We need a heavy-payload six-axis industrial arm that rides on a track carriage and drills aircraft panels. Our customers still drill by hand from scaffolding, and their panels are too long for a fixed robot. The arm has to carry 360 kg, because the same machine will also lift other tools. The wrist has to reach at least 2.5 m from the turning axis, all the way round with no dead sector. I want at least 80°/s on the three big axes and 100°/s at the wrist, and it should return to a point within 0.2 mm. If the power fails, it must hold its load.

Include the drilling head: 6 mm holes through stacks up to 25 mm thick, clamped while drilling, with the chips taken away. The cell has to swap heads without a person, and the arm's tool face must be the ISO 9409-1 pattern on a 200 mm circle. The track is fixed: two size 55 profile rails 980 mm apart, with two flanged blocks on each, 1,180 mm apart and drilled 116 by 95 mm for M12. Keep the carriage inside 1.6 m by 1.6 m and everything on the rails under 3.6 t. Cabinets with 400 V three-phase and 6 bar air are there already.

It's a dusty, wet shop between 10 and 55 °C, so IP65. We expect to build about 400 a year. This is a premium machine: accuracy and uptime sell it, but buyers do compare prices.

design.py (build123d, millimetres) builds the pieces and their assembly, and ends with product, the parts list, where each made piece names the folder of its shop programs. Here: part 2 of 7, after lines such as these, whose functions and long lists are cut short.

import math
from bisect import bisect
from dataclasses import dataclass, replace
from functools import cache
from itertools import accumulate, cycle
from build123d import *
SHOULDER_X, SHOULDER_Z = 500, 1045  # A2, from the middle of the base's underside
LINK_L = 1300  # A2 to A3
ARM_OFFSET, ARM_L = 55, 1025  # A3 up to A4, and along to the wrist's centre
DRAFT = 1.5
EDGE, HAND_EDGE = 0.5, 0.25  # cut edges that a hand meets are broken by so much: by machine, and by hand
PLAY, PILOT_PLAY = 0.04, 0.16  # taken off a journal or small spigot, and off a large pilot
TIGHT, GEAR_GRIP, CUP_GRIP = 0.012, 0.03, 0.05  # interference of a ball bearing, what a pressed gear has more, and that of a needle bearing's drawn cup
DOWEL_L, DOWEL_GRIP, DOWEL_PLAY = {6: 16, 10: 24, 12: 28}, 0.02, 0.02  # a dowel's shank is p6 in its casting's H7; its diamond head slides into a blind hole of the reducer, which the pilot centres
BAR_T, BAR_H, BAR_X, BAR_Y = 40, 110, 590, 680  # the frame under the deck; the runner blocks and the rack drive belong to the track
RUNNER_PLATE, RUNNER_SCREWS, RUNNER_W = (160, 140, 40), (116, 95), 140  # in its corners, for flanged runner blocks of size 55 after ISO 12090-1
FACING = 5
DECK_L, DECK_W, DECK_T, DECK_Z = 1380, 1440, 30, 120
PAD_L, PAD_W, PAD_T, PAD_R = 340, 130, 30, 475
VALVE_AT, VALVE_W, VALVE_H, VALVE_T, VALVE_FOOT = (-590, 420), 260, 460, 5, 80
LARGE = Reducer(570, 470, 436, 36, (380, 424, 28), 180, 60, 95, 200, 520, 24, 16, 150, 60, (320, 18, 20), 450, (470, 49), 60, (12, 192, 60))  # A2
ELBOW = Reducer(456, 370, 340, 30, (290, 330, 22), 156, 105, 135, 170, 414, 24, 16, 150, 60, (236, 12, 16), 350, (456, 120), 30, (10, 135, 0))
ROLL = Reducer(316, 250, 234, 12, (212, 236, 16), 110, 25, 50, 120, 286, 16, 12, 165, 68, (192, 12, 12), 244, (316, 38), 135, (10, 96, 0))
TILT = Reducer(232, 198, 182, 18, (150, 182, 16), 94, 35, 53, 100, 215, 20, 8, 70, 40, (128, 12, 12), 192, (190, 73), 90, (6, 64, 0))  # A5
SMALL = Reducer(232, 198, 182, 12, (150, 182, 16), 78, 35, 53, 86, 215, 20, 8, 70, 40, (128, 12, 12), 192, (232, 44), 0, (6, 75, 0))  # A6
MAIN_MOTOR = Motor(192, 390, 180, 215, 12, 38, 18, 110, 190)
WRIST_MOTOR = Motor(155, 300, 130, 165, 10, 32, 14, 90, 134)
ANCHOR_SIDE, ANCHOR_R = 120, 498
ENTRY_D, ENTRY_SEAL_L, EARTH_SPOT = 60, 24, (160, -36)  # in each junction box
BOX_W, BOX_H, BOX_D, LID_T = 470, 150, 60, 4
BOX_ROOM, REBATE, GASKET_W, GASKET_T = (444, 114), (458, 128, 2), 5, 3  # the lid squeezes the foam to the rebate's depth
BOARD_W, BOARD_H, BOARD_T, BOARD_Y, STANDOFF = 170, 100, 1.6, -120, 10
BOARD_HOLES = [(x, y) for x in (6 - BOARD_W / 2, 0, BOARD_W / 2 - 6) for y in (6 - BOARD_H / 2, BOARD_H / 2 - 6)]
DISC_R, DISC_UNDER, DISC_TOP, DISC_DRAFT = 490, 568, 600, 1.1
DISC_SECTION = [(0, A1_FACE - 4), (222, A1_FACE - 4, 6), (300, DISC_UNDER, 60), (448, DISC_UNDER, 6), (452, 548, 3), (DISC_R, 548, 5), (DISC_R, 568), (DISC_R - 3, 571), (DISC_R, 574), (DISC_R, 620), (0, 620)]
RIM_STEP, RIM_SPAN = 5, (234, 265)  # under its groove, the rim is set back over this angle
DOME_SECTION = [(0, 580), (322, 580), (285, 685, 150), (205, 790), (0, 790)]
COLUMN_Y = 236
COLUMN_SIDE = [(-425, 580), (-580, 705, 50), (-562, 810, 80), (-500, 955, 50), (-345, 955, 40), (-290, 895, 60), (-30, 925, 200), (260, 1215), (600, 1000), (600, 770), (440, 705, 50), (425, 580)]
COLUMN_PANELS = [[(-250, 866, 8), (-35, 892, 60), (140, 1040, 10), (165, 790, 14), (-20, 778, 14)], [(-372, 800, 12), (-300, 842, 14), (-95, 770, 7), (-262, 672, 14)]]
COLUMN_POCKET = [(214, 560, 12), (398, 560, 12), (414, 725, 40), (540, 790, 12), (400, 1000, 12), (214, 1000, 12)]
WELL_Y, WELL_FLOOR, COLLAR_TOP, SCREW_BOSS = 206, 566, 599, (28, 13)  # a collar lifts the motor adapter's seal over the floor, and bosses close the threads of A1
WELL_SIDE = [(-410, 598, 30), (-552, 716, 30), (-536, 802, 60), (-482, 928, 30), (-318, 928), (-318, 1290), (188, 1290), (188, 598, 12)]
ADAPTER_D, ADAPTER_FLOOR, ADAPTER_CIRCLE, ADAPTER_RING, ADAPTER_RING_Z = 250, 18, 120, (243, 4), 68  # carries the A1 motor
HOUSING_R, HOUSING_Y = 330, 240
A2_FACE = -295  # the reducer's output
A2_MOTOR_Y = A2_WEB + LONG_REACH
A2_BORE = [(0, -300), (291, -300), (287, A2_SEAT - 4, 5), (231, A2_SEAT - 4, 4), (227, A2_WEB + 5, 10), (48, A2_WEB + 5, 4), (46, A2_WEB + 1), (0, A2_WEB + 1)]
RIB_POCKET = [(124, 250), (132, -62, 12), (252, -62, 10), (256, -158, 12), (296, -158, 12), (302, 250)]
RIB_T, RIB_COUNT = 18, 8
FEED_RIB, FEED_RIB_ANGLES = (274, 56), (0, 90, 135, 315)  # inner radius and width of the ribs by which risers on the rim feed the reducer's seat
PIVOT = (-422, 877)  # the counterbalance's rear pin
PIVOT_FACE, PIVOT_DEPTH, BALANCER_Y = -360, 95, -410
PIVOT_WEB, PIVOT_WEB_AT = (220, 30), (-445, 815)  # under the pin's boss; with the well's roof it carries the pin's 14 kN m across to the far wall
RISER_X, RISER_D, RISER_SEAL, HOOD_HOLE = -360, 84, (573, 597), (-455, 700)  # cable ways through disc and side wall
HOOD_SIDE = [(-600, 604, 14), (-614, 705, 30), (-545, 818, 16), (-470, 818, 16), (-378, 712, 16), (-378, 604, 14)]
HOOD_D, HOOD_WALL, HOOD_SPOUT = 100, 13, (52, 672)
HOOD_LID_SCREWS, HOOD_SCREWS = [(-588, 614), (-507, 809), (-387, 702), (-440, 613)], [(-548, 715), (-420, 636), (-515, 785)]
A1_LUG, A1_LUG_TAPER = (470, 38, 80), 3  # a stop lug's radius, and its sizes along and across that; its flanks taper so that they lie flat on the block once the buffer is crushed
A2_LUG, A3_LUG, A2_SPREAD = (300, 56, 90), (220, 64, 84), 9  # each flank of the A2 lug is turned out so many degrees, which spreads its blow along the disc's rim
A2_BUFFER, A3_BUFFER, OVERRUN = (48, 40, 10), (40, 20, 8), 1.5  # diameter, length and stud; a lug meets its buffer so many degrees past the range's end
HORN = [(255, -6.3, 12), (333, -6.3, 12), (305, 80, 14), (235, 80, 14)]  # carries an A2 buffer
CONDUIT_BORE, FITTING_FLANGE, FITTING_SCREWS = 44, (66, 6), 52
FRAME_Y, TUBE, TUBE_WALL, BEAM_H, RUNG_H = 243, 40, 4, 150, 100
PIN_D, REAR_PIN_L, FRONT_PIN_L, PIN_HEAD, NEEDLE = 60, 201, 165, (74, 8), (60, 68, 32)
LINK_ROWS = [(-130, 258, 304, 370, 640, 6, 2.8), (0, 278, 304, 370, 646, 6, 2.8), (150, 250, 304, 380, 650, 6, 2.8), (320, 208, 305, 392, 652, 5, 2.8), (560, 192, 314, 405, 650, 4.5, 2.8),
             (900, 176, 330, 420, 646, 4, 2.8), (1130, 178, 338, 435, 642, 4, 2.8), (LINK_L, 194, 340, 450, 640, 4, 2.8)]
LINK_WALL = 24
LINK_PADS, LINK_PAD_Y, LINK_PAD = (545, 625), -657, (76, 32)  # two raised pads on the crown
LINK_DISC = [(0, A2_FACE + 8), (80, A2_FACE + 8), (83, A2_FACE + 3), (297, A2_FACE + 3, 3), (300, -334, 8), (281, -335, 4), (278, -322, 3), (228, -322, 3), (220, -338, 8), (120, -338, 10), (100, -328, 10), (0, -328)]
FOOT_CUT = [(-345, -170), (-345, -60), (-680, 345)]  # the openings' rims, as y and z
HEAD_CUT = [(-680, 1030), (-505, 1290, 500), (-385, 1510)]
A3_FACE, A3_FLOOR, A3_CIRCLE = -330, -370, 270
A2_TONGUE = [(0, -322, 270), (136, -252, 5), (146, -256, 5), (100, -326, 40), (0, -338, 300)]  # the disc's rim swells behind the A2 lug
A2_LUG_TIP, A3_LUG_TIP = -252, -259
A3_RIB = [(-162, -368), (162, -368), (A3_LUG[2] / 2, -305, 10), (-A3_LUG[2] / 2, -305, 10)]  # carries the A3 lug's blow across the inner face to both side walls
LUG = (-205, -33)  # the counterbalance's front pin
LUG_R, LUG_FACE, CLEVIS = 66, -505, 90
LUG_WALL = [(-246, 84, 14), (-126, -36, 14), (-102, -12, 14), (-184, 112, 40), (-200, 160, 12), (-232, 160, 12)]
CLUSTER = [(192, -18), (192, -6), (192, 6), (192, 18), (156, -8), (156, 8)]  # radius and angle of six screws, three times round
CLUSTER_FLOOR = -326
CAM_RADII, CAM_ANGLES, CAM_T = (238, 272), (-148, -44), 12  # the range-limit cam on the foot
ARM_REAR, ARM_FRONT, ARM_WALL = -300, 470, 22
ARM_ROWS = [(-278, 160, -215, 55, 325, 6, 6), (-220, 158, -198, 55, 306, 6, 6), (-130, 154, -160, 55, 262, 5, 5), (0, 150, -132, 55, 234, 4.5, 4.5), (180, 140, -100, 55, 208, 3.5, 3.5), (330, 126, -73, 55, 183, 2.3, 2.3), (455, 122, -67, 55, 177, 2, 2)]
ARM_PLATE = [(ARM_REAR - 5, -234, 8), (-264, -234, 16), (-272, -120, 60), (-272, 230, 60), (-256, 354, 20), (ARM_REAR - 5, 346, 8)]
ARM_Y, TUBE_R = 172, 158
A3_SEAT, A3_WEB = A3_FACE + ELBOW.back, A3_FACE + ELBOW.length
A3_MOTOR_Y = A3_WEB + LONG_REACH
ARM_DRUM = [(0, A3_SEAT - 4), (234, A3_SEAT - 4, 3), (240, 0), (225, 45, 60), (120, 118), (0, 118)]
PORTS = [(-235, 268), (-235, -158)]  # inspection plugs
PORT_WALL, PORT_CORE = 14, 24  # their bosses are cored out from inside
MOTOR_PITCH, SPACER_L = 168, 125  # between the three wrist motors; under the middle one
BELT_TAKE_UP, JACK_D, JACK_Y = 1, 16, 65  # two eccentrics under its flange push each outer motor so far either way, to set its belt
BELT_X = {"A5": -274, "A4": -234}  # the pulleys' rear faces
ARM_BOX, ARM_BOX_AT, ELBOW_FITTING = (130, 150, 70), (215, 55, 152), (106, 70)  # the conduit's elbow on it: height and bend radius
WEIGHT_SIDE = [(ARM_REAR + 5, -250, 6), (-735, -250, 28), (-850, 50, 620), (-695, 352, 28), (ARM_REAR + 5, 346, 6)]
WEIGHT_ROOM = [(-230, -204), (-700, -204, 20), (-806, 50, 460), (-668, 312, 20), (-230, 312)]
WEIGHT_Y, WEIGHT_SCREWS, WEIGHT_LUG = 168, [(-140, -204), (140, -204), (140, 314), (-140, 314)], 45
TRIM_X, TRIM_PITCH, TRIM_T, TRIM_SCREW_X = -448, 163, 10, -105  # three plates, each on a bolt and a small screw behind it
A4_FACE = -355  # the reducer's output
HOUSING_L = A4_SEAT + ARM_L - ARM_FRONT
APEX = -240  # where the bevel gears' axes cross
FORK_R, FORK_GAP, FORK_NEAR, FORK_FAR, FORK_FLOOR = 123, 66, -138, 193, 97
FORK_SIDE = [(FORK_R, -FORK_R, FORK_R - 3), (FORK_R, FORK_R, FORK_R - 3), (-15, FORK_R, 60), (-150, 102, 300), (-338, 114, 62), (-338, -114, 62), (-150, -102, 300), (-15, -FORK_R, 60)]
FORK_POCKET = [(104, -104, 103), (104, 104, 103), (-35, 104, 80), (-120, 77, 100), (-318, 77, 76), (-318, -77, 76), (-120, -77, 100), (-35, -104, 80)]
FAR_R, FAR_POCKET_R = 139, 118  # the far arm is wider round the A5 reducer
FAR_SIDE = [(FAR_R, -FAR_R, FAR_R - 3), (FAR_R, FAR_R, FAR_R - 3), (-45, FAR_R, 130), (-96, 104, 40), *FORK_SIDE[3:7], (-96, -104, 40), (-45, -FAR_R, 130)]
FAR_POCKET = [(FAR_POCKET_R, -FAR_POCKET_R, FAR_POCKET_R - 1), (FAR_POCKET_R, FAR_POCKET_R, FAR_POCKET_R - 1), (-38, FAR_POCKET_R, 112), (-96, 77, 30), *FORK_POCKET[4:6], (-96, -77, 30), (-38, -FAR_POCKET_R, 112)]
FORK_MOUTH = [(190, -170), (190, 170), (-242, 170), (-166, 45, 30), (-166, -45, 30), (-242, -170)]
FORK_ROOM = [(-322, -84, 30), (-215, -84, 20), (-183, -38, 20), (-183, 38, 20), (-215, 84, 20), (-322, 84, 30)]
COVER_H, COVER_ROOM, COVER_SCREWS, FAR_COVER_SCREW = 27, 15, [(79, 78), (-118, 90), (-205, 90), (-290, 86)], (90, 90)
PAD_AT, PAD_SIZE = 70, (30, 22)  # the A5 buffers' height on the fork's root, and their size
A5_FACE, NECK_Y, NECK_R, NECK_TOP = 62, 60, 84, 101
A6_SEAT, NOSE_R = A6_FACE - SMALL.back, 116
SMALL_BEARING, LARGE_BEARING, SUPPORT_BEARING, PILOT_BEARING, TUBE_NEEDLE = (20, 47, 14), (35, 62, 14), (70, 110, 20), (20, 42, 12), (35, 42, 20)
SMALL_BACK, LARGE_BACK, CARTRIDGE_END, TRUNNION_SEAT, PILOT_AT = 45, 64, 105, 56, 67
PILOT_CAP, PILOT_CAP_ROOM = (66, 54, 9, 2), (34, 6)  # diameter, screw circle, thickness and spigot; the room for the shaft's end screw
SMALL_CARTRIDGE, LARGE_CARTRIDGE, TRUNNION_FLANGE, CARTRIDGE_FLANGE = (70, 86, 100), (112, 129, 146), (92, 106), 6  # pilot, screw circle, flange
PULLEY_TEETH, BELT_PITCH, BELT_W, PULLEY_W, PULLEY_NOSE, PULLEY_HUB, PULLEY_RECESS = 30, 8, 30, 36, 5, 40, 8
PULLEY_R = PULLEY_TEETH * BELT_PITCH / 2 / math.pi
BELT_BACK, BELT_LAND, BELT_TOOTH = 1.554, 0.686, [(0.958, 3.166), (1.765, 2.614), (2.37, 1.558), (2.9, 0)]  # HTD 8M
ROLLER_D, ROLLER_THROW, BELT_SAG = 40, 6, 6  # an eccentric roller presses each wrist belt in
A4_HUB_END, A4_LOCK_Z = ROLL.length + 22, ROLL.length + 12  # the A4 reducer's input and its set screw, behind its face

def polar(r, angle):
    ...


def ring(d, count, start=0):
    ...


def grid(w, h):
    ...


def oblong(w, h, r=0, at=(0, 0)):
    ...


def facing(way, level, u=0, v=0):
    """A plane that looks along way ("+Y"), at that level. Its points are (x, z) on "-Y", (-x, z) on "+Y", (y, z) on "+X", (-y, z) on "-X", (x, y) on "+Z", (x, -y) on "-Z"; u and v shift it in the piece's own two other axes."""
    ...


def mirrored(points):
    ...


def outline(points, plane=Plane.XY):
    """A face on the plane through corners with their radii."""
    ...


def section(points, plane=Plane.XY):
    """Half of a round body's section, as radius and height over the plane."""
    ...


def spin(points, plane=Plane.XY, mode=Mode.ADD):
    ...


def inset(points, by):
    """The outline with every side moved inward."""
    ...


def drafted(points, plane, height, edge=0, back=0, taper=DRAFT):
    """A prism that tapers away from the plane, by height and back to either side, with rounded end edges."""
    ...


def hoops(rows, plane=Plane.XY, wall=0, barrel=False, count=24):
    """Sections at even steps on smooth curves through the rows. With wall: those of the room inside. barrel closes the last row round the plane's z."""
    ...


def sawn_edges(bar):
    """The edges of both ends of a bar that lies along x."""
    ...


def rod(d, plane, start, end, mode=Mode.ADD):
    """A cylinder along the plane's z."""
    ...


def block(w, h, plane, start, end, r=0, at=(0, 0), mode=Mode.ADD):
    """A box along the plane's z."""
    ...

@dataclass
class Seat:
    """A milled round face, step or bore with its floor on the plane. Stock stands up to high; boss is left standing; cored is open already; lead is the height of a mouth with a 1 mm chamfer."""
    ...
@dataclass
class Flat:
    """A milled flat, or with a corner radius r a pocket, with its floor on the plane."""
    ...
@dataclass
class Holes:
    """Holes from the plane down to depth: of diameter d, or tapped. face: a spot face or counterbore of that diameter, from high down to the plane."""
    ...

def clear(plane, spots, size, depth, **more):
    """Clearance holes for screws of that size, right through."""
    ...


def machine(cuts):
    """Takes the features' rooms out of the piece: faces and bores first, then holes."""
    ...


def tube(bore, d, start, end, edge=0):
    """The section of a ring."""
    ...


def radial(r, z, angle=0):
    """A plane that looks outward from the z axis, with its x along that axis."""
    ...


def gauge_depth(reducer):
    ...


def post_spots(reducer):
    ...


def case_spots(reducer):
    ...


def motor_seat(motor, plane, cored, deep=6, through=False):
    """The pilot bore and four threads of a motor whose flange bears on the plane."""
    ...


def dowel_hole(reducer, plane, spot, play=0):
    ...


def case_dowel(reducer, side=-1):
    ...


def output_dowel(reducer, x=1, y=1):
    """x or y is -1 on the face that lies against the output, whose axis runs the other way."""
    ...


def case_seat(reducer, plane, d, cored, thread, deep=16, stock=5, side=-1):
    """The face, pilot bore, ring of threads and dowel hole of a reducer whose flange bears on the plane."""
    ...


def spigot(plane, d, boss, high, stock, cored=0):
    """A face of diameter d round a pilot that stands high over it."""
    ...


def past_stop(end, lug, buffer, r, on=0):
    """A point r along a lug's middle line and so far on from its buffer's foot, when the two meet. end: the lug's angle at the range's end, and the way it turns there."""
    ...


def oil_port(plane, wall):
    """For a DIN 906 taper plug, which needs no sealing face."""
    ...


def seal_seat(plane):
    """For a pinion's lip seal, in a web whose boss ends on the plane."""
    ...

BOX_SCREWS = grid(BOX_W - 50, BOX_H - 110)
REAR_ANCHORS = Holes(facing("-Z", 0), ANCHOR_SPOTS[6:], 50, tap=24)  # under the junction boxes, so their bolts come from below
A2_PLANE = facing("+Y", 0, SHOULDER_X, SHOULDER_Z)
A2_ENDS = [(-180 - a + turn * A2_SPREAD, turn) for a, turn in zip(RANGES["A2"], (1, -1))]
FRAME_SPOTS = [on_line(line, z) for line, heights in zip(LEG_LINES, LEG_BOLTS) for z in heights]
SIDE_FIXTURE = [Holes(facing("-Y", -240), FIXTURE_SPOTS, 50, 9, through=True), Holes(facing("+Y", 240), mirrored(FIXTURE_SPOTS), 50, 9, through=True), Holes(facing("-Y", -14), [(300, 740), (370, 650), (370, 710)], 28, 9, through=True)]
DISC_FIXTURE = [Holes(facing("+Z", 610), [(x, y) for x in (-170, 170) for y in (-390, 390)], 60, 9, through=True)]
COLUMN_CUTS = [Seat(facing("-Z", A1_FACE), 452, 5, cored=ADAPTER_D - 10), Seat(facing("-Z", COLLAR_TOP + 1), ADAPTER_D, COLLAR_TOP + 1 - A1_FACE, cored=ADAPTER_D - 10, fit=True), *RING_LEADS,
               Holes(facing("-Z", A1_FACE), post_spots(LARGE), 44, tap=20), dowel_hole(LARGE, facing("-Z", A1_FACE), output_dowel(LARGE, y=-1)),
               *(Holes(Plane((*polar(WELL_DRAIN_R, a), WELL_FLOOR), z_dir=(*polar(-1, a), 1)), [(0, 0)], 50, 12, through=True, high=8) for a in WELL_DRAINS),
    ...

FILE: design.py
@cache
def column_form():
    with BuildPart() as form:
        spin(DISC_SECTION)
        with BuildSketch(Plane.YZ):  # the disc's top falls to both sides of the parting
            Polygon((-600, 500), (600, 500), *((y, DISC_TOP - abs(y) * math.tan(math.radians(DISC_DRAFT))) for y in (600, 0, -600)), align=None)
        extrude(amount=600, both=True, mode=Mode.INTERSECT)
        revolve(section(tube(2 * (DISC_R - RIM_STEP), 2 * DISC_R + 10, 540, 571), Plane.XY.rotated((0, 0, RIM_SPAN[0]))), Axis.Z, RIM_SPAN[1] - RIM_SPAN[0], mode=Mode.SUBTRACT)
        with BuildPart():
            add(drafted(COLUMN_SIDE, Plane.XZ, COLUMN_Y, 10, COLUMN_Y))
            for panel in COLUMN_PANELS:
                add(drafted(mirrored(panel), facing("+Y", -COLUMN_Y - 4), 17, 4, taper=8), mode=Mode.SUBTRACT)
            add(drafted(mirrored(COLUMN_POCKET), facing("+Y", -HOUSING_Y), HOUSING_Y - 12, 4), mode=Mode.SUBTRACT)
            add(drafted(COLUMN_POCKET, facing("-Y", HOUSING_Y), HOUSING_Y - 12, 4), mode=Mode.SUBTRACT)
        spin(DOME_SECTION)
        lug = [(A1_LUG[0] + x, y - math.copysign(A1_LUG_TAPER, x * y), 5) for x, y in grid(*A1_LUG[1:])]
        add(drafted(lug, facing("-Z", 552), 37, 3))  # pushes the trailing stop
        spin([(0, -HOUSING_Y), (HOUSING_R - 7, -HOUSING_Y, 6), (HOUSING_R, 0), (HOUSING_R - 7, HOUSING_Y, 6), (0, HOUSING_Y)], A2_PLANE)
        for end in A2_ENDS:
            add(drafted([(*past_stop(end, A2_LUG, A2_BUFFER, r, on), corner) for r, on, corner in HORN], facing("-Y", 0, SHOULDER_X, SHOULDER_Z), 290, 2, 40))
        spin(A2_BORE, A2_PLANE, Mode.SUBTRACT)
        spin([(0, 215), (71, 215), (63, 4 - PIVOT_FACE, 4), (26, 4 - PIVOT_FACE), (23, 3 - PIVOT_FACE - PIVOT_DEPTH), (0, 3 - PIVOT_FACE - PIVOT_DEPTH)], facing("-Y", 0, *PIVOT))
    return form.part


@cache
def column_pads():
    with BuildPart() as pads:
        for x, z in FRAME_SPOTS:
            spin([(0, 214), (25, 214), (23, FRAME_Y + 3), (0, FRAME_Y + 3)], facing("+Y", 0, x, z))
    return pads.part


@cache
def rib_core():
    """The pockets between the ribs round the A2 motor."""
    with BuildPart() as core:
        spin(RIB_POCKET, A2_PLANE)
        for k in range(RIB_COUNT):
            spoke = A2_PLANE.rotated((0, 360 / RIB_COUNT * (k + 0.5), 0))
            blade = [(-RIB_T / 2 - 4, -170), (RIB_T / 2 + 4, -170), (RIB_T / 2 - 3, 260), (3 - RIB_T / 2, 260)]
            extrude(outline(blade, Plane(A2_PLANE.origin, spoke.y_dir, spoke.x_dir)), 320, mode=Mode.SUBTRACT)
        for angle in FEED_RIB_ANGLES:
            rib = [(*tuple(Vector(x, y).rotate(Axis.Z, angle))[:2], r) for x, y, r in oblong(80, FEED_RIB[1], 24, (FEED_RIB[0] + 40, 0))]
            add(drafted(rib, facing("-Y", HOUSING_Y, SHOULDER_X, SHOULDER_Z), 2 * HOUSING_Y, taper=-1), mode=Mode.SUBTRACT)
        spin([(0, -62), (78, -62, 10), (82, A2_MOTOR_Y + 4), (140, A2_MOTOR_Y + 4), (301, HOUSING_Y - 12), (302, HOUSING_Y + 12), (299, 320), (0, 320)], A2_PLANE)
        add(column_pads(), mode=Mode.SUBTRACT)
    return core.part


@cache
def well_core():
    """The well round the A1 motor, with the cable ways."""
    with BuildPart() as core:
        add(drafted(WELL_SIDE, Plane.XZ, WELL_Y, 12, WELL_Y, taper=1))
        rod(2 * HOUSING_R - 4, A2_PLANE, -260, 260, Mode.SUBTRACT)
        extrude(outline(oblong(*PIVOT_WEB, 12, PIVOT_WEB_AT), Plane.XZ), COLUMN_Y, both=True, mode=Mode.SUBTRACT)
        spin([(0, 480), (ADAPTER_D / 2 - 4, 480), (ADAPTER_D / 2 - 4, COLLAR_TOP), (137, COLLAR_TOP, 3), (139, WELL_FLOOR, 5), (240, WELL_FLOOR, 20), (290, 602, 6), (260, 676, 120), (186, 772), (0, 772)])
        for x, y in post_spots(LARGE):
            spin(tube(0, SCREW_BOSS[0], -2, SCREW_BOSS[1], 2), facing("+Z", WELL_FLOOR, x, y), Mode.SUBTRACT)
        rod(RISER_D, facing("+Z", 0, RISER_X, 0), 480, 630)
        spin([(0, 150), (48, 150), (45, 290), (0, 290)], facing("-Y", 0, *HOOD_HOLE))
    return core.part


@cache
def make_column():
    with BuildPart() as column:
        add(column_form())
        add(column_pads())
        add([rib_core(), well_core()], mode=Mode.SUBTRACT)
        machine(SIDE_FIXTURE + DISC_FIXTURE + COLUMN_CUTS)
    return column.part


# ---------------------------------------------------------------- link arm
LINK_PLANE = Plane((0, 0, 0), (0, 0, 1), (0, -1, 0))
FOOT_PLANE, ELBOW_PLANE = facing("+Y", 0), facing("+Y", 0, 0, LINK_L)
A2_SPOTS = [polar(r, a + turn) for turn in (0, 120, 240) for r, a in CLUSTER]
A3_SPOTS = ring(A3_CIRCLE, 20, 9)
A2_BOLTS = clear(facing("-Y", CLUSTER_FLOOR), A2_SPOTS, 20, A2_FACE - CLUSTER_FLOOR, face=36, high=14)
A3_BOLTS = clear(facing("-Y", A3_FLOOR, 0, LINK_L), A3_SPOTS, 16, A3_FACE - A3_FLOOR)
CAM_PLANE = facing("-Y", -322)
CAM_SPOTS = [polar(sum(CAM_RADII) / 2, a) for a in (CAM_ANGLES[0] + 8, CAM_ANGLES[1] - 8)]
DOG_SPOT = polar(sum(CAM_RADII) / 2, -114)
LUG_BORE = FRONT_PIN_L + LUG_FACE - 0.5
LUG_HOLE = Holes(facing("-Y", LUG_FACE, *LUG), [(0, 0)], LUG_BORE - LUG_FACE, PIN_D)
LINK_FIXTURE = [Holes(facing("-Y", -380), [(-45, 0), (45, 0), (-45, LINK_L), (45, LINK_L)], 100, 9, through=True)]  # for the machine's table, and plugged afterwards
LINK_CUTS = [Seat(facing("+Y", A2_FACE + 5), 174, 4, boss=116), Seat(facing("+Y", A2_FACE), 540, 5.5, LARGE.spigot - PILOT_PLAY, fit=True, lead=5),
             Seat(facing("+Y", A3_FACE + 5, 0, LINK_L), 174, 4, boss=116), Seat(facing("+Y", A3_FACE, 0, LINK_L), 348, 5.5, ELBOW.spigot - PILOT_PLAY, fit=True, lead=5),
             Seat(facing("-Y", A3_FLOOR, 0, LINK_L), 300, 30, boss=236), A3_BOLTS, A2_BOLTS, Holes(CAM_PLANE, [*CAM_SPOTS, DOG_SPOT], 16, tap=10),
             dowel_hole(LARGE, facing("+Y", A2_FACE), output_dowel(LARGE, -1)), dowel_hole(ELBOW, facing("+Y", A3_FACE, 0, LINK_L), output_dowel(ELBOW, -1)),
             Seat(facing("-Y", LUG_FACE, *LUG), 134, 5, cored=50), LUG_HOLE, Holes(facing("-Y", LUG_BORE, *LUG), [(0, 0)], A2_FACE - LUG_BORE + 3.5, tap=16, through=True)]


@cache
def link_openings():
    """The sand that forms the two slanted openings; its outer ends are the core's prints."""
    with BuildPart() as openings:
        add(drafted([*FOOT_CUT, (-730, 345), (-730, FOOT_CUT[0][1])], Plane.YZ, 310, back=310))
        add(drafted([*HEAD_CUT, (-385, 1550), (-730, 1550), (-730, HEAD_CUT[0][1])], Plane.YZ, 215, back=215))
    return openings.part


@cache
def link_lug():
    with BuildPart() as lug:
        x, z = LUG
        cheek = [(x - LUG_R - 2, z - LUG_R, LUG_R), (x + LUG_R + 2, z - LUG_R, LUG_R), (x + LUG_R + 2, z + 35, 60), (-184, 105, 80), (-180, 215, 9), (-204, 215, 9), (x - LUG_R - 2, z + 40, 150)]
        add(drafted(cheek, facing("-Y", BALANCER_Y - CLEVIS / 2), 42, 8))
        add(drafted(LUG_WALL, facing("-Y", -318), 168, 8, taper=1))  # ties the outer cheek to the disc and the side wall
        spin([(0, 470), (LUG_R - 2, 470), (LUG_R - 4, 3 - LUG_FACE, 3), (0, 3 - LUG_FACE)], facing("-Y", 0, *LUG))
        spin([(0, 315), (52, 315), (48, -BALANCER_Y - CLEVIS / 2, 4), (0, -BALANCER_Y - CLEVIS / 2)], facing("-Y", 0, *LUG))
        rod(50, facing("-Y", 0, *LUG), 3 - LUG_BORE, 520, Mode.SUBTRACT)
    return lug.part


@cache
def link_foot():
    with BuildPart() as foot:
        spin(LINK_DISC, FOOT_PLANE)
        spin([(0, A2_FACE + 10), (62, A2_FACE + 10), (59, A2_FACE - 4), (0, A2_FACE - 4)], FOOT_PLANE, Mode.SUBTRACT)
        for turn in (0, 120, 240):
            recess = [(*polar(r, turn + a), corner) for r, a, corner in ((216, -28, 22), (222, 0, 120), (216, 28, 22), (138, 19, 18), (138, -19, 18))]
            add(drafted(recess, facing("-Y", CLUSTER_FLOOR - 3), 20, taper=-8), mode=Mode.SUBTRACT)
        inner, outer = (A2_LUG[0] + side * A2_LUG[1] / 2 for side in (-1, 1))
        flank = [(*tuple(Vector(A2_LUG[2] / 2, -r).rotate(Axis.Z, A2_SPREAD))[:2], 6) for r in (inner, outer)]
        add(drafted([(0, -inner - 5, 250), *flank, (0, -outer - 6, 300), *mirrored(flank[::-1])], facing("+Y", -326), 326 + A2_LUG_TIP, 4))  # meets the A2 buffers
        add(drafted(A2_TONGUE + mirrored(A2_TONGUE[-2:0:-1]), facing("-Y", A2_FACE + 2), 44, 5))
    return foot.part


@cache
def link_form():
    with BuildPart() as form:
        loft(hoops(LINK_ROWS, LINK_PLANE, barrel=True, count=40))
        spin([(0, A3_FACE - 4), (59, A3_FACE - 4), (62, A3_FACE + 8), (80, A3_FACE + 8), (83, A3_FACE + 3), (168, A3_FACE + 3, 3), (176, -400), (0, -400)], ELBOW_PLANE)
        add(drafted(oblong(A3_LUG[2], A3_LUG[1], 6, (0, LINK_L - A3_LUG[0])), facing("+Y", -345), 345 + A3_LUG_TIP, 4))  # meets the A3 buffers
        add(drafted(A3_RIB, Plane.XY.offset(LINK_L - A3_LUG[0] - A3_LUG[1] / 2 - 12), A3_LUG[1] + 12.5, taper=0))
        for z in LINK_PADS:
            add(drafted(oblong(24, LINK_PAD[1], 6, (LINK_PAD_Y + 12, z)), Plane.YZ, LINK_PAD[0] / 2, 4, LINK_PAD[0] / 2))
    return form.part


@cache
def link_room():
    with BuildPart() as room:
        loft(hoops(LINK_ROWS, LINK_PLANE, LINK_WALL, barrel=True, count=40))
        spin([(0, -300), (210, -300), (210, -362), (180, A3_FLOOR - 3), (110, A3_FLOOR - 3), (95, A3_FLOOR + 6), (0, A3_FLOOR + 6)], ELBOW_PLANE, Mode.SUBTRACT)
        spin([(0, -440), (150, -440), (166, -460), (168, -700), (0, -700)], ELBOW_PLANE)
        add(link_openings())
        extrude(outline([(-305, -70), (-305, 143), (-92, -70)], facing("-Y", BALANCER_Y + CLEVIS / 2 - 1)), CLEVIS - 2)  # the rod's way
        rod(452, FOOT_PLANE, -345, -280)
        block(600, 80, FOOT_PLANE, -345, -280, at=(0, -150))
    return room.part


@cache
def link_casting():
    with BuildPart() as casting:
        add(link_form())
        add(link_room(), mode=Mode.SUBTRACT)
        add([link_foot(), link_lug()])
    return casting.part


@cache
def make_link_arm():
    with BuildPart() as link:
        add(link_casting())
        machine(LINK_FIXTURE + LINK_CUTS)
    return link.part


# ---------------------------------------------------------------- forearm and counterweight
A4_PLANE = facing("+X", 0, 0, ARM_OFFSET)
MOTOR_Z = {"A4": ARM_OFFSET + MOTOR_PITCH, "A6": ARM_OFFSET, "A5": ARM_OFFSET - MOTOR_PITCH}
SPAN_PORTS = [(BELT_X[axis] + PULLEY_W / 2, (MOTOR_Z[axis] + ARM_OFFSET) / 2) for axis in ("A4", "A5")]  # on the far side: a tension meter reaches the middle of each belt's span
PORT_BOSSES = [facing(way, 0, x, z) for way, ports in (("-Y", PORTS), ("+Y", SPAN_PORTS)) for x, z in ports]
PORT_HOLES = [Holes(facing(way, side * ARM_Y), spots, PORT_WALL + 4, tap=22, through=True, face=56, high=4) for way, side, spots in (("-Y", -1, PORTS), ("+Y", 1, mirrored(SPAN_PORTS)))]
JACK_THREADS = Holes(facing("-X", ARM_REAR), [(y, ARM_OFFSET + side * (MOTOR_PITCH - (WRIST_MOTOR.square + JACK_D) / 2)) for side in (1, -1) for y in (JACK_Y, -JACK_Y)], 12, tap=6)
ARM_BOX_SCREWS = grid(100, 90)
ARM_FLANGE_T, ARM_FLANGE_BACK = 30, 264
WRIST_BOLTS = clear(facing("+X", ARM_FRONT, 0, ARM_OFFSET), case_spots(ROLL), 12, ARM_FLANGE_T)
ARM_FIXTURE_SPOTS = [(-245, 180), (-245, 55), (-245, -70), (300, 100), (300, 10), (390, 55)]  # for the machine's table, and plugged afterwards
ARM_FIXTURE = [Holes(facing("-Y", -165), ARM_FIXTURE_SPOTS, 90, 9, through=True), Holes(facing("+Y", 165), mirrored(ARM_FIXTURE_SPOTS), 90, 9, through=True)]
ARM_CUTS = [Flat(facing("-X", ARM_REAR, 0, 58), 2 * ARM_Y + 6, 596, 6),
            *(cut for z in MOTOR_Z.values() for cut in (Seat(facing("-X", ARM_REAR + 26, 0, z), WRIST_MOTOR.pilot + 2 * BELT_TAKE_UP * (z != ARM_OFFSET), 26, cored=120, fit=True, lead=26), Holes(facing("-X", ARM_REAR, 0, z), ring(WRIST_MOTOR.circle, 4, 45), 24, tap=10, through=True))),
            Holes(facing("-X", ARM_REAR), WEIGHT_SCREWS, 42, tap=20, through=True),
            *spigot(facing("+X", ARM_FRONT, 0, ARM_OFFSET), 2 * TUBE_R + 6, ROLL.body, 6, 10, 200), WRIST_BOLTS, dowel_hole(ROLL, WRIST_BOLTS.plane, case_dowel(ROLL), DOWEL_PLAY),
            *case_seat(ELBOW, facing("-Y", A3_SEAT), 472, 356, 37), *seal_seat(facing("-Y", A3_WEB + 5)), *PORT_HOLES, JACK_THREADS,
            Flat(facing("+Y", A3_MOTOR_Y), 200, 200, 5, 16), *motor_seat(MAIN_MOTOR, facing("+Y", A3_MOTOR_Y), 160, through=True),
            Holes(facing("+Y", ARM_BOX_AT[2], *ARM_BOX_AT[:2]), ARM_BOX_SCREWS, 17, tap=8)]


@cache
def forearm_form():
    with BuildPart() as form:
        loft(hoops(ARM_ROWS))
        add(drafted(ARM_PLATE, Plane.XZ, ARM_Y, 3, ARM_Y, taper=1))
        spin(ARM_DRUM, FOOT_PLANE)
        spin([(0, ARM_FRONT - 44), (120, ARM_FRONT - 44), (TUBE_R, ARM_FRONT - 33), (TUBE_R, ARM_FRONT + 4), (131, ARM_FRONT + 4), (129, ARM_FRONT + 9), (0, ARM_FRONT + 9)], A4_PLANE)
        for boss in PORT_BOSSES:
            spin([(0, 0), (30, 0), (25, ARM_Y + 3), (0, ARM_Y + 3)], boss)
        add(drafted(oblong(*ARM_BOX[:2], 14, (-ARM_BOX_AT[0], ARM_BOX_AT[1])), FOOT_PLANE, ARM_BOX_AT[2], 3, taper=1))
        spin([(0, -210), (181, -210), (180, A3_WEB + 5, 6), (48, A3_WEB + 5, 2), (46, A3_WEB + 1), (0, A3_WEB + 1)], FOOT_PLANE, Mode.SUBTRACT)
        add(drafted(oblong(204, 204, 18), facing("+Y", A3_MOTOR_Y + 4), 90, taper=-4), mode=Mode.SUBTRACT)
    return form.part


@cache
def forearm_core():
    with BuildPart() as core:
        loft(hoops([(ARM_ROWS[0][0] + 1, *ARM_ROWS[0][1:]), *ARM_ROWS[1:]], wall=ARM_WALL))
        spin([(0, -128), (198, -128, 10), (216, -110, 20), (218, -5, 40), (205, 30, 40), (110, 98), (0, 98)], FOOT_PLANE)
        rod(400, FOOT_PLANE, -200, -129, Mode.SUBTRACT)
        add(drafted(oblong(244, 244, 30), facing("+Y", A3_MOTOR_Y - 26), 90, taper=-4), mode=Mode.SUBTRACT)
        spin([(0, 60), (82, 60), (80, 170), (0, 170)], FOOT_PLANE)
        rod(200, A4_PLANE, 420, ARM_FRONT + 20)
        for z in MOTOR_Z.values():
            rod(122, facing("+X", 0, 0, z), ARM_REAR - 20, -240)
        for boss in PORT_BOSSES:
            spin([(0, 80), (PORT_CORE / 2 + 2, 80), (PORT_CORE / 2, ARM_Y - PORT_WALL, 3), (0, ARM_Y - PORT_WALL)], boss)
    return core.part


@cache
def make_forearm():
    with BuildPart() as arm:
        add(forearm_form())
        add(forearm_core(), mode=Mode.SUBTRACT)
        machine(ARM_FIXTURE + ARM_CUTS)
        back = ARM_FRONT - ARM_FLANGE_T  # the flange's back is faced, and its rim chamfered
        spin([(ARM_FLANGE_BACK / 2, ARM_FRONT - 44), (170, ARM_FRONT - 44), (170, back + 2 * EDGE), (TUBE_R + EDGE, back + 2 * EDGE), (TUBE_R - EDGE, back), (ARM_FLANGE_BACK / 2, back)], A4_PLANE, Mode.SUBTRACT)
    return arm.part


TRIM_SPOTS = [(TRIM_X, ARM_OFFSET + k * TRIM_PITCH) for k in (-1, 0, 1)]
WEIGHT_BOLTS = clear(facing("-X", ARM_REAR - WEIGHT_LUG), WEIGHT_SCREWS, 20, WEIGHT_LUG + 5)
WEIGHT_FIXTURE = Holes(facing("-X", -795), [(y, z) for y in (-60, 60) for z in (-60, 50, 160)], 100, 9, through=True)  # for the machine's table
LIFTING_THREAD = Holes(facing("+Z", 350, -600, 0), [(0, 0)], 28, tap=16, high=2)  # for an eye bolt, over its centre of mass
WEIGHT_CUTS = [Flat(facing("+X", ARM_REAR, 0, 48), 2 * WEIGHT_Y + 6, 606, 6), WEIGHT_BOLTS, Holes(facing("-Y", -WEIGHT_Y), TRIM_SPOTS, 28, tap=16),
               Holes(facing("-Y", -WEIGHT_Y), [(x + TRIM_SCREW_X, z) for x, z in TRIM_SPOTS], 18, tap=8), LIFTING_THREAD]


@cache
def weight_form():
    with BuildPart() as form:
        add(drafted(WEIGHT_SIDE, Plane.XZ, WEIGHT_Y, back=WEIGHT_Y, taper=1))
        for side in (1, -1):  # the back is rounded in plan
            extrude(outline([(-900, side * 20), (-770, side * 150, 220), (-600, side * (WEIGHT_Y + 1)), (-600, side * 200), (-900, side * 200)], Plane.XY.offset(-300)), 700, mode=Mode.SUBTRACT)
    return form.part


@cache
def weight_steps():
    """Steps along the four long edges let the driver reach the screws."""
    with BuildPart() as steps:
        for y, z in WEIGHT_SCREWS:
            block(100, 100, facing("-X", ARM_REAR - WEIGHT_LUG), 0, 540, 14, (-y - math.copysign(28, y), z + math.copysign(28, z)))
    return steps.part


@cache
def weight_core():
    with BuildPart() as core:
        add(drafted(WEIGHT_ROOM, Plane.XZ, 95, 14, 95, taper=1))
        add(drafted([(-230, -150), (-690, -150, 20), (-740, 50, 400), (-670, 260, 20), (-230, 260)], Plane.XZ, 122, 14, 122, taper=1))
        add(drafted(oblong(250, 420, 30, (470, ARM_OFFSET)), facing("+Y", 60), 170))  # the window at the motors' plugs
    return core.part


@cache
def make_counterweight():
    with BuildPart() as weight:
        add(weight_form())
        add([weight_steps(), weight_core()], mode=Mode.SUBTRACT)
        machine([WEIGHT_FIXTURE, *WEIGHT_CUTS])
    return weight.part


# ---------------------------------------------------------------- wrist castings
HOUSING_PLUG = Holes(radial(TUBE_R - 2, HOUSING_L + ROLL.back - A4_LOCK_Z, 90), [(0, 0)], 24, tap=14, through=True, face=24, high=4)  # the key's way to the A4 tube's set screw
HOUSING_CUTS = [*case_seat(ROLL, facing("+Z", HOUSING_L), 324, 240, 27), *case_seat(ROLL, facing("-Z", 0), 324, 240, 25), HOUSING_PLUG]
HOUSING_FIXTURE = [Holes(facing(way, level), ring(ROLL.circle + 8, 4, 45), depth, d, through=d < 10, high=4, pointed=True) for way, level in (("+Z", HOUSING_L), ("-Z", 0)) for d, depth in ((12, 12), (9, HOUSING_L / 2))]  # for the machine's table


@cache
def housing_form():
    with BuildPart() as form:
        spin([(0, -4), (TUBE_R - 1, -4), (TUBE_R + 1, HOUSING_L / 2), (TUBE_R - 1, HOUSING_L + 4), (0, HOUSING_L + 4)])
    return form.part


@cache
def housing_core():
    with BuildPart() as core:
        half = [(0, -50), (119, -50), (121, -4), (121, 12), (136, 36, 20)]
        spin(half + [(p[0], HOUSING_L - p[1], *p[2:]) for p in half[::-1]])
    return core.part


def make_wrist_housing():
    with BuildPart() as housing:
        add(housing_form())
        add(housing_core(), mode=Mode.SUBTRACT)
        machine(HOUSING_FIXTURE + HOUSING_CUTS)
    return housing.part


def cartridge_seat(plane, cartridge, deep, stock=4):
    """Face, bore and threads for a bearing cartridge whose flange bears on the plane."""
    pilot, circle, flange = cartridge
    return [Seat(plane, flange + 2, stock, cored=pilot - 10), Seat(plane.offset(-deep), pilot, deep, cored=pilot - 10, fit=True, lead=deep), Holes(plane, ring(circle, 4, 45), 14, tap=6)]

COVER_SPOTS, FAR_COVER_SPOTS = ([(x, side * z) for x, z in (front, *COVER_SCREWS[1:]) for side in (1, -1)] for front in (COVER_SCREWS[0], FAR_COVER_SCREW))
ROOT_SLOPE = math.atan2(FORK_MOUTH[3][0] - FORK_MOUTH[2][0], FORK_MOUTH[2][1] - FORK_MOUTH[3][1])
PAD_PLANES = [Plane((FORK_MOUTH[3][0] - (PAD_AT - FORK_MOUTH[3][1]) * math.tan(ROOT_SLOPE), 0, side * PAD_AT), (0, 1, 0), (math.cos(ROOT_SLOPE), 0, side * math.sin(ROOT_SLOPE))) for side in (1, -1)]
A5_GAUGE = Holes(facing("+Z", FAR_R - 2, 0, A5_FACE + gauge_depth(TILT)), [(0, 0)], 10, tap=10, high=1)
ROLLER_AT = (APEX / 2 - ROLLER_THROW, PULLEY_R + BELT_BACK - BELT_SAG + ROLLER_D / 2)  # its screw
ROLLER_SEATS = [Holes(facing(way, side * FORK_FLOOR, *ROLLER_AT), [(0, 0)], 21, tap=8, face=24, high=4) for way, side in (("-Y", -1), ("+Y", 1))]
FORK_OIL = [oil_port(facing(way, side * 107, APEX - 10, 0), 24) for way, side in (("+Z", 1), ("-Z", -1))]
FORK_FIXTURE_SPOTS = [(-142, 0), (-150, -55), (-158, 55)]  # for the machine's table: through the arms, where they are plugged afterwards, and through the flange
FORK_FIXTURE = [Holes(facing("-Y", -FORK_FLOOR - 3), FORK_FIXTURE_SPOTS, 40, 9, through=True), Holes(facing("+Y", FORK_FLOOR + 3), mirrored(FORK_FIXTURE_SPOTS), 40, 9, through=True),
                Holes(facing("-X", A4_FACE), [polar(134, a + turn) for a in (66, 90, 114) for turn in (0, 180)], 50, 9, through=True)]
PIPE_HOLES = [Holes(facing(way, side * (FAR_R - 3), 0, A5_FACE + TILT.plugs[1]), [(0, 0)], 20, 20, through=True, high=2) for way, side in (("+Z", 1), ("-Z", -1))]
PILOT_DEEP = PILOT_BEARING[2] + PILOT_CAP[3]
PILOT_FACE = facing("+X", APEX + PILOT_AT + PILOT_DEEP)  # in the fork's root; shoulder and cap hold the A6 shaft's pilot bearing both ways
PILOT_SEAT = [Seat(PILOT_FACE, PILOT_CAP[0] + 8, 4), Seat(PILOT_FACE.offset(-PILOT_DEEP), PILOT_BEARING[1] - TIGHT, PILOT_DEEP, fit=True, lead=PILOT_DEEP), Seat(PILOT_FACE.offset(-PILOT_DEEP - 12), PILOT_CAP_ROOM[0], 12),
              Holes(PILOT_FACE, ring(PILOT_CAP[1], 4, 45), 13, tap=5)]
FORK_CUTS = [*spigot(facing("-X", A4_FACE), 250, ROLL.spigot, 4, 7, 102), *cartridge_seat(facing("-X", APEX - FORK_FLOOR), LARGE_CARTRIDGE, 24, 22), Holes(facing("-X", A4_FACE), post_spots(ROLL), 25, tap=12),
             dowel_hole(ROLL, facing("-X", A4_FACE), output_dowel(ROLL, -1)), *PIPE_HOLES, *PILOT_SEAT,
             Flat(facing("-Y", FORK_NEAR, -120, 0), 496, 250, 8), Flat(facing("+Y", FORK_FAR, -100, 0), 486, 282, 6),
             *cartridge_seat(facing("-Y", -FORK_FLOOR, APEX, 0), SMALL_CARTRIDGE, 38), *cartridge_seat(facing("+Y", FORK_FLOOR, APEX, 0), LARGE_CARTRIDGE, 40),
             Seat(facing("-Y", -FORK_FLOOR), 130, 4, cored=100), Seat(facing("-Y", 1 - FORK_GAP), SUPPORT_BEARING[1] - TIGHT, FORK_FLOOR - FORK_GAP + 1, cored=100, fit=True, lead=FORK_FLOOR - FORK_GAP + 1),
             *case_seat(TILT, facing("+Y", FORK_FLOOR), TILT.flange + 3, TILT.body - 10, 19, FORK_FLOOR - FORK_GAP + 1, side=1),
             Holes(facing("-Y", FORK_NEAR), COVER_SPOTS, 12, tap=6), Holes(facing("+Y", FORK_FAR), mirrored(FAR_COVER_SPOTS), 12, tap=6), *(Holes(plane, [(0, 0)], 10, tap=6) for plane in PAD_PLANES), A5_GAUGE,
             Holes(A5_GAUGE.plane, [(0, 0)], FAR_R - TILT.body / 2, 5, through=True), *ROLLER_SEATS, *FORK_OIL]


@cache
def fork_form():
    with BuildPart() as form:
        add([drafted(FORK_SIDE, Plane.XZ, 4 - FORK_NEAR), drafted(mirrored(FAR_SIDE), FOOT_PLANE, FORK_FAR + 4)])
        spin([(0, A4_FACE - 7), (88, A4_FACE - 7), (90, A4_FACE - 3), (121, A4_FACE - 3), (123, A4_FACE + 1), (143, A4_FACE + 1), (143, A4_FACE + 20, 8), (100, -285), (0, -285)], facing("+X", 0))
        add(drafted(FORK_POCKET, facing("-Y", -FORK_FLOOR - 3), 60, taper=-DRAFT), mode=Mode.SUBTRACT)
        add(drafted(mirrored(FAR_POCKET), facing("+Y", FORK_FLOOR + 3), 110, taper=-1), mode=Mode.SUBTRACT)
    return form.part


@cache
def fork_mouth():
    with BuildPart() as core:
        extrude(outline(FORK_MOUTH, Plane.XZ), FORK_GAP, both=True)
        rod(PILOT_CAP[0] + 4, PILOT_FACE, -10, 3, Mode.SUBTRACT)
        rod(SUPPORT_BEARING[1] - 8, FOOT_PLANE, -FORK_FLOOR - 3, 0)
        rod(TILT.body - 8, FOOT_PLANE, 0, FORK_FLOOR + 3)
    return core.part


@cache
def fork_room():
    with BuildPart() as core:
        add(drafted(FORK_ROOM, Plane.XZ, 60, 10, 65, taper=1))
        rod(LARGE_CARTRIDGE[0] - 8, facing("+X", 0), A4_FACE - 20, -300)
        rod(LARGE_CARTRIDGE[0] - 8, facing("+Y", 0, APEX, 0), 40, FORK_FLOOR + 3)
        rod(SMALL_CARTRIDGE[0] - 8, facing("+Y", 0, APEX, 0), -FORK_FLOOR - 3, -40)
    return core.part


@cache
def make_fork():
    with BuildPart() as fork:
        add(fork_form())
        add([fork_mouth(), fork_room()], mode=Mode.SUBTRACT)
        machine(FORK_FIXTURE + FORK_CUTS)
    return fork.part


COVER_PARTING = -2
COVER_BOLTS, FAR_COVER_BOLTS = (clear(facing("+Z", COVER_ROOM - 3), spots, 6, COVER_ROOM + 1, face=11, high=COVER_H - COVER_ROOM + 4) for spots in (COVER_SPOTS, FAR_COVER_SPOTS))
COVER_JOINT = Flat(facing("-Z", 0, -100, 0), 486, 282, 5)


def cover_form(side):
    with BuildPart() as form:
        add(drafted(inset(side, 4), facing("+Z", COVER_PARTING), COVER_H - COVER_PARTING, 14, taper=3))
        add(drafted(inset(side, 4), facing("-Z", COVER_PARTING), 2, taper=3))
    return form.part


def cover_core(side):
    with BuildPart() as core:
        add(drafted(inset(side, 20), facing("-Z", COVER_PARTING), 25, back=COVER_ROOM - COVER_PARTING, taper=3))
        for x, y in COVER_SPOTS[2:]:
            add(drafted(oblong(22, 44, 10, (x, y + math.copysign(11, y))), facing("+Z", COVER_PARTING - 2), 30, taper=-3), mode=Mode.SUBTRACT)
    return core.part


def belt_cover(side, bolts):
    """Its joint face is sealed with liquid gasket."""
    with BuildPart() as cover:
        add(cover_form(side))
        add(cover_core(side), mode=Mode.SUBTRACT)
        machine([COVER_JOINT, bolts])
    return cover.part


def make_wrist_cover():
    return belt_cover(FORK_SIDE, COVER_BOLTS)


def make_far_cover():
    return belt_cover(FAR_SIDE, FAR_COVER_BOLTS)


SWING_OIL = [oil_port(facing(way, side * (NECK_R - 1)), 20) for way, side in (("+Z", 1), ("-Z", -1))]
NECK_SIDE = [(-NECK_R, NECK_R, NECK_R - 1), (40, NECK_R, 40), (112, NECK_TOP, 40), (190, NECK_TOP, 12)]  # its flat meets the A5 buffers
SWING_CUTS = [*SWING_OIL, Flat(facing("-X", 3 - NECK_R), 2 * NECK_Y + 4, 50, 6), *case_seat(SMALL, facing("+X", A6_SEAT), SMALL.flange + 4, SMALL.body - 10, 19, 29), *cartridge_seat(facing("+X", FORK_FLOOR), SMALL_CARTRIDGE, 42),
              *spigot(facing("+Y", A5_FACE), 170, TILT.spigot, 3, 6), Holes(facing("+Y", A5_FACE), post_spots(TILT), 26, tap=12, through=True), dowel_hole(TILT, facing("+Y", A5_FACE), output_dowel(TILT, -1)),
              Seat(facing("-Y", -TRUNNION_SEAT), TRUNNION_FLANGE[1] + 2, 6, cored=60), Seat(facing("-Y", -39), SMALL_CARTRIDGE[0], TRUNNION_SEAT - 39, cored=60, fit=True, lead=TRUNNION_SEAT - 39),
              Holes(facing("-Y", -TRUNNION_SEAT), ring(TRUNNION_FLANGE[0], 6), 17, tap=6, through=True)]


@cache
def swing_form():
    with BuildPart() as form:
        add(drafted(NECK_SIDE + [(x, -z, r) for x, z, r in NECK_SIDE[::-1]], Plane.XZ, NECK_Y, 6, NECK_Y))
        spin([(0, 40), (78, 40), (77, A5_FACE + 3), (40, A5_FACE + 3), (39, A5_FACE + 6), (0, A5_FACE + 6)], FOOT_PLANE)
        spin([(0, 134), (55, 134), (NOSE_R, 182, 12), (NOSE_R, A6_SEAT + 4), (0, A6_SEAT + 4)], facing("+X", 0))
    return form.part


@cache
def swing_core():
    with BuildPart() as core:
        spin([(0, -110), (29, -110), (31, -40), (66, -40, 8), (66, 38, 6), (0, 38)], FOOT_PLANE)
        spin([(0, 30), (31, 30), (31, FORK_FLOOR + 3), (52, FORK_FLOOR + 3, 1), (52, 151, 20), (95, 184, 4), (95, A6_SEAT + 20), (0, A6_SEAT + 20)], facing("+X", 0))
        add(drafted([(FORK_FLOOR + 3, -72, 14), (194, -84, 14), (194, 84, 14), (FORK_FLOOR + 3, 72, 14)], Plane.XZ, 42, 10, 42))
    return core.part


@cache
def make_swing_housing():
    with BuildPart() as swing:
        add(swing_form())
        add(swing_core(), mode=Mode.SUBTRACT)
        machine(SWING_CUTS)
    return swing.part


# ---------------------------------------------------------------- boxes
LID_SPOTS = [(x, y) for x in (-BOX_W / 2 + 40, 0, BOX_W / 2 - 40) for y in (6 - BOX_H / 2, BOX_H / 2 - 6)]
BOX_FLOOR, BOX_PARTING = 10, 7
BOARD_SPOTS = [(BOARD_Y + x, y) for x, y in BOARD_HOLES]
EARTH_BOLT = clear(facing("+Z", BOX_FLOOR - 1), [EARTH_SPOT], 8, BOX_FLOOR)
EARTH_FACE = Flat(facing("+Z", BOX_FLOOR - 1, EARTH_SPOT[0] - 10, EARTH_SPOT[1]), 46, 22, 2, 9)  # stays bare under the earth lug
BOARD_POSTS = Holes(facing("+Z", BOX_FLOOR), BOARD_SPOTS, BOX_FLOOR, tap=3, through=True)
BOX_BOLTS = clear(facing("+Z", BOX_FLOOR), BOX_SCREWS, 8, BOX_FLOOR)
BOX_CUTS = [Flat(facing("+Z", BOX_D), BOX_W + 6, BOX_H + 6, 4), Flat(facing("-Z", 0), BOX_W + 6, BOX_H + 6, 5), Holes(facing("+Z", BOX_D), LID_SPOTS, 12, tap=5), BOX_BOLTS,
            Seat(facing("+Z", -0.5), ENTRY_D + 4, BOX_FLOOR + 1), Flat(facing("+Z", BOX_D - REBATE[2]), *REBATE, 11), BOARD_POSTS, EARTH_FACE, EARTH_BOLT]


@cache
def box_form():
    with BuildPart() as form:
        add(drafted(oblong(BOX_W, BOX_H, 14), Plane.XY.offset(BOX_PARTING), BOX_D + 3 - BOX_PARTING, back=BOX_PARTING + 3, taper=1))
        add(drafted(oblong(*BOX_ROOM, 8), Plane.XY.offset(BOX_FLOOR), BOX_D, taper=-1.2), mode=Mode.SUBTRACT)
    return form.part


@cache
def make_junction_box():
    """Liquid gasket seals its back, and the holes in that, on the base's bracket."""
    with BuildPart() as box:
        add(box_form())
        machine(BOX_CUTS)
    return box.part


HOOD_BOLTS = clear(facing("+Z", BOX_FLOOR), HOOD_SCREWS, 8, BOX_FLOOR)
SPOUT_PLANE = Plane((HOOD_SIDE[-1][0] - 3, HOOD_SPOUT[1], HOOD_SPOUT[0]), (0, 1, 0), (1, 0, 0))
HOOD_CUTS = [Flat(facing("+Z", HOOD_D, -495, 711), 244, 220, 4), Flat(facing("-Z", 0, -495, 711), 244, 220, 5), Holes(facing("+Z", HOOD_D), HOOD_LID_SCREWS, 12, tap=6), HOOD_BOLTS,
             Seat(facing("+Z", -0.5, *HOOD_HOLE), 90, BOX_FLOOR + 1),
             Flat(SPOUT_PLANE, 72, 72, 4, 6), Seat(SPOUT_PLANE.offset(-HOOD_WALL - 4), CONDUIT_BORE, HOOD_WALL + 4), Holes(SPOUT_PLANE, grid(FITTING_SCREWS, FITTING_SCREWS), HOOD_WALL + 2, tap=5, through=True)]


@cache
def hood_form():
    with BuildPart() as form:
        add(drafted(HOOD_SIDE, Plane.XY.offset(BOX_PARTING), HOOD_D + 3 - BOX_PARTING, back=BOX_PARTING + 3, taper=1))
        add(drafted(inset(HOOD_SIDE, HOOD_WALL + 4), Plane.XY.offset(BOX_FLOOR), HOOD_D, taper=-1.2), mode=Mode.SUBTRACT)
    return form.part


def make_cable_hood():
    """Liquid gasket seals its back on the column, and its lid."""
    with BuildPart() as hood:
        add(hood_form())
        machine(HOOD_CUTS)
    return hood.part


# ---------------------------------------------------------------- carriage
BAR_BOLTS = clear(facing("+Y", BAR_T / 2), [(x, z) for x in (-BAR_X, BAR_X) for z in (-30, 30)], 16, BAR_T)
SIDE_BAR_L = 2 * BAR_Y - BAR_T
SIDE_BAR_CUTS = [Holes(facing(way, level), [(0, -30), (0, 30)], 35, tap=16) for way, level in (("+X", SIDE_BAR_L / 2), ("-X", -SIDE_BAR_L / 2))]
CROSS_BAR_L = 2 * BAR_X + 2 * BAR_T
DECK_PLAN = oblong(DECK_L, DECK_W, 10)
VALVE_FOOT_SPOTS = [(x, VALVE_FOOT / 2 + 8) for x in (-70, 70)]
DECK_BOLTS = clear(facing("-Z", 0), REAR_ANCHORS.spots, 24, DECK_T)
DECK_CUTS = [Holes(facing("+Z", DECK_T, *VALVE_AT), VALVE_FOOT_SPOTS, 20, tap=10), DECK_BOLTS]
PAD_CUTS = [Holes(facing("+Z", PAD_T), [(ANCHOR_R - PAD_R, side * ANCHOR_SIDE) for side in (-1, 1)], PAD_T, tap=24, through=True), Holes(facing("+Z", PAD_T), [(0, 0)], PAD_T, 20, through=True, ream=True)]
REAR_PAD_BOLTS = clear(facing("+Z", PAD_T), PAD_CUTS[0].spots, 24, PAD_T)
PAD_FACE = Flat(facing("+Z", PAD_T), PAD_W + 6, PAD_L + 6, FACING)
RUNNER_THREADS = Holes(facing("-Z", FACING), grid(*RUNNER_SCREWS), RUNNER_PLATE[2] - FACING, tap=12, through=True)
RUNNER_FACE = Flat(facing("-Z", FACING), RUNNER_PLATE[0] + 6, RUNNER_PLATE[1] + 6, FACING)
GUIDE_FACE = Flat(facing("-Z", FACING, -7, 0), RUNNER_W + 14, RUNNER_PLATE[1] + 20, FACING)


def make_side_bar():
    with BuildPart() as bar:
        Box(SIDE_BAR_L, BAR_T, BAR_H)
        chamfer(sawn_edges(bar), HAND_EDGE)
        machine(SIDE_BAR_CUTS)
    return bar.part


def make_cross_bar():
    with BuildPart() as bar:
        Box(CROSS_BAR_L, BAR_T, BAR_H)
        chamfer(sawn_edges(bar), HAND_EDGE)
        machine([BAR_BOLTS])
    return bar.part


def make_deck():
    with BuildPart() as deck:
        extrude(outline(DECK_PLAN), DECK_T)
        chamfer(deck.edges().filter_by(Plane.XY), EDGE)
        machine(DECK_CUTS)
    return deck.part


def make_pad():
    with BuildPart() as pad:
        block(PAD_W, PAD_L, Plane.XY, 0, PAD_T)
        machine(PAD_CUTS)
    return pad.part


def make_rear_pad():
    with BuildPart() as pad:
        block(PAD_W, PAD_L, Plane.XY, 0, PAD_T)
        machine([REAR_PAD_BOLTS])
    return pad.part


def runner_plate(face):
    with BuildPart() as plate:
        block(*RUNNER_PLATE[:2], Plane.XY, 0, RUNNER_PLATE[2])
        machine([face, RUNNER_THREADS])
    return plate.part


def make_runner_plate():
    return runner_plate(RUNNER_FACE)


def make_guide_plate():
    """On the master rail's side: its runner block is set against the ledge."""
    return runner_plate(GUIDE_FACE)


VALVE_BOX_Z, AIR_UNIT_Z = 375, 200
VALVE_BOLTS = clear(facing("+Y", VALVE_T), [(x, z) for x in (-60, 60) for z in (VALVE_BOX_Z, AIR_UNIT_Z)], 8, VALVE_T)
VALVE_FOOT_BOLTS = clear(facing("+Z", VALVE_T), VALVE_FOOT_SPOTS, 10, VALVE_T)


def make_valve_bracket():
    with BuildPart() as bracket:
        side = [(0, 0, 2 * VALVE_T), (VALVE_FOOT, 0), (VALVE_FOOT, VALVE_T), (VALVE_T, VALVE_T, VALVE_T), (VALVE_T, VALVE_H), (0, VALVE_H)]
        extrude(outline(side, Plane.YZ), VALVE_W / 2, both=True)
        cut_faces = bracket.faces().filter_by(Axis.X) + [bracket.faces().sort_by(axis)[-1] for axis in (Axis.Y, Axis.Z)]
        chamfer(cut_faces.edges(), HAND_EDGE)
        machine([VALVE_BOLTS, VALVE_FOOT_BOLTS])
    return bracket.part
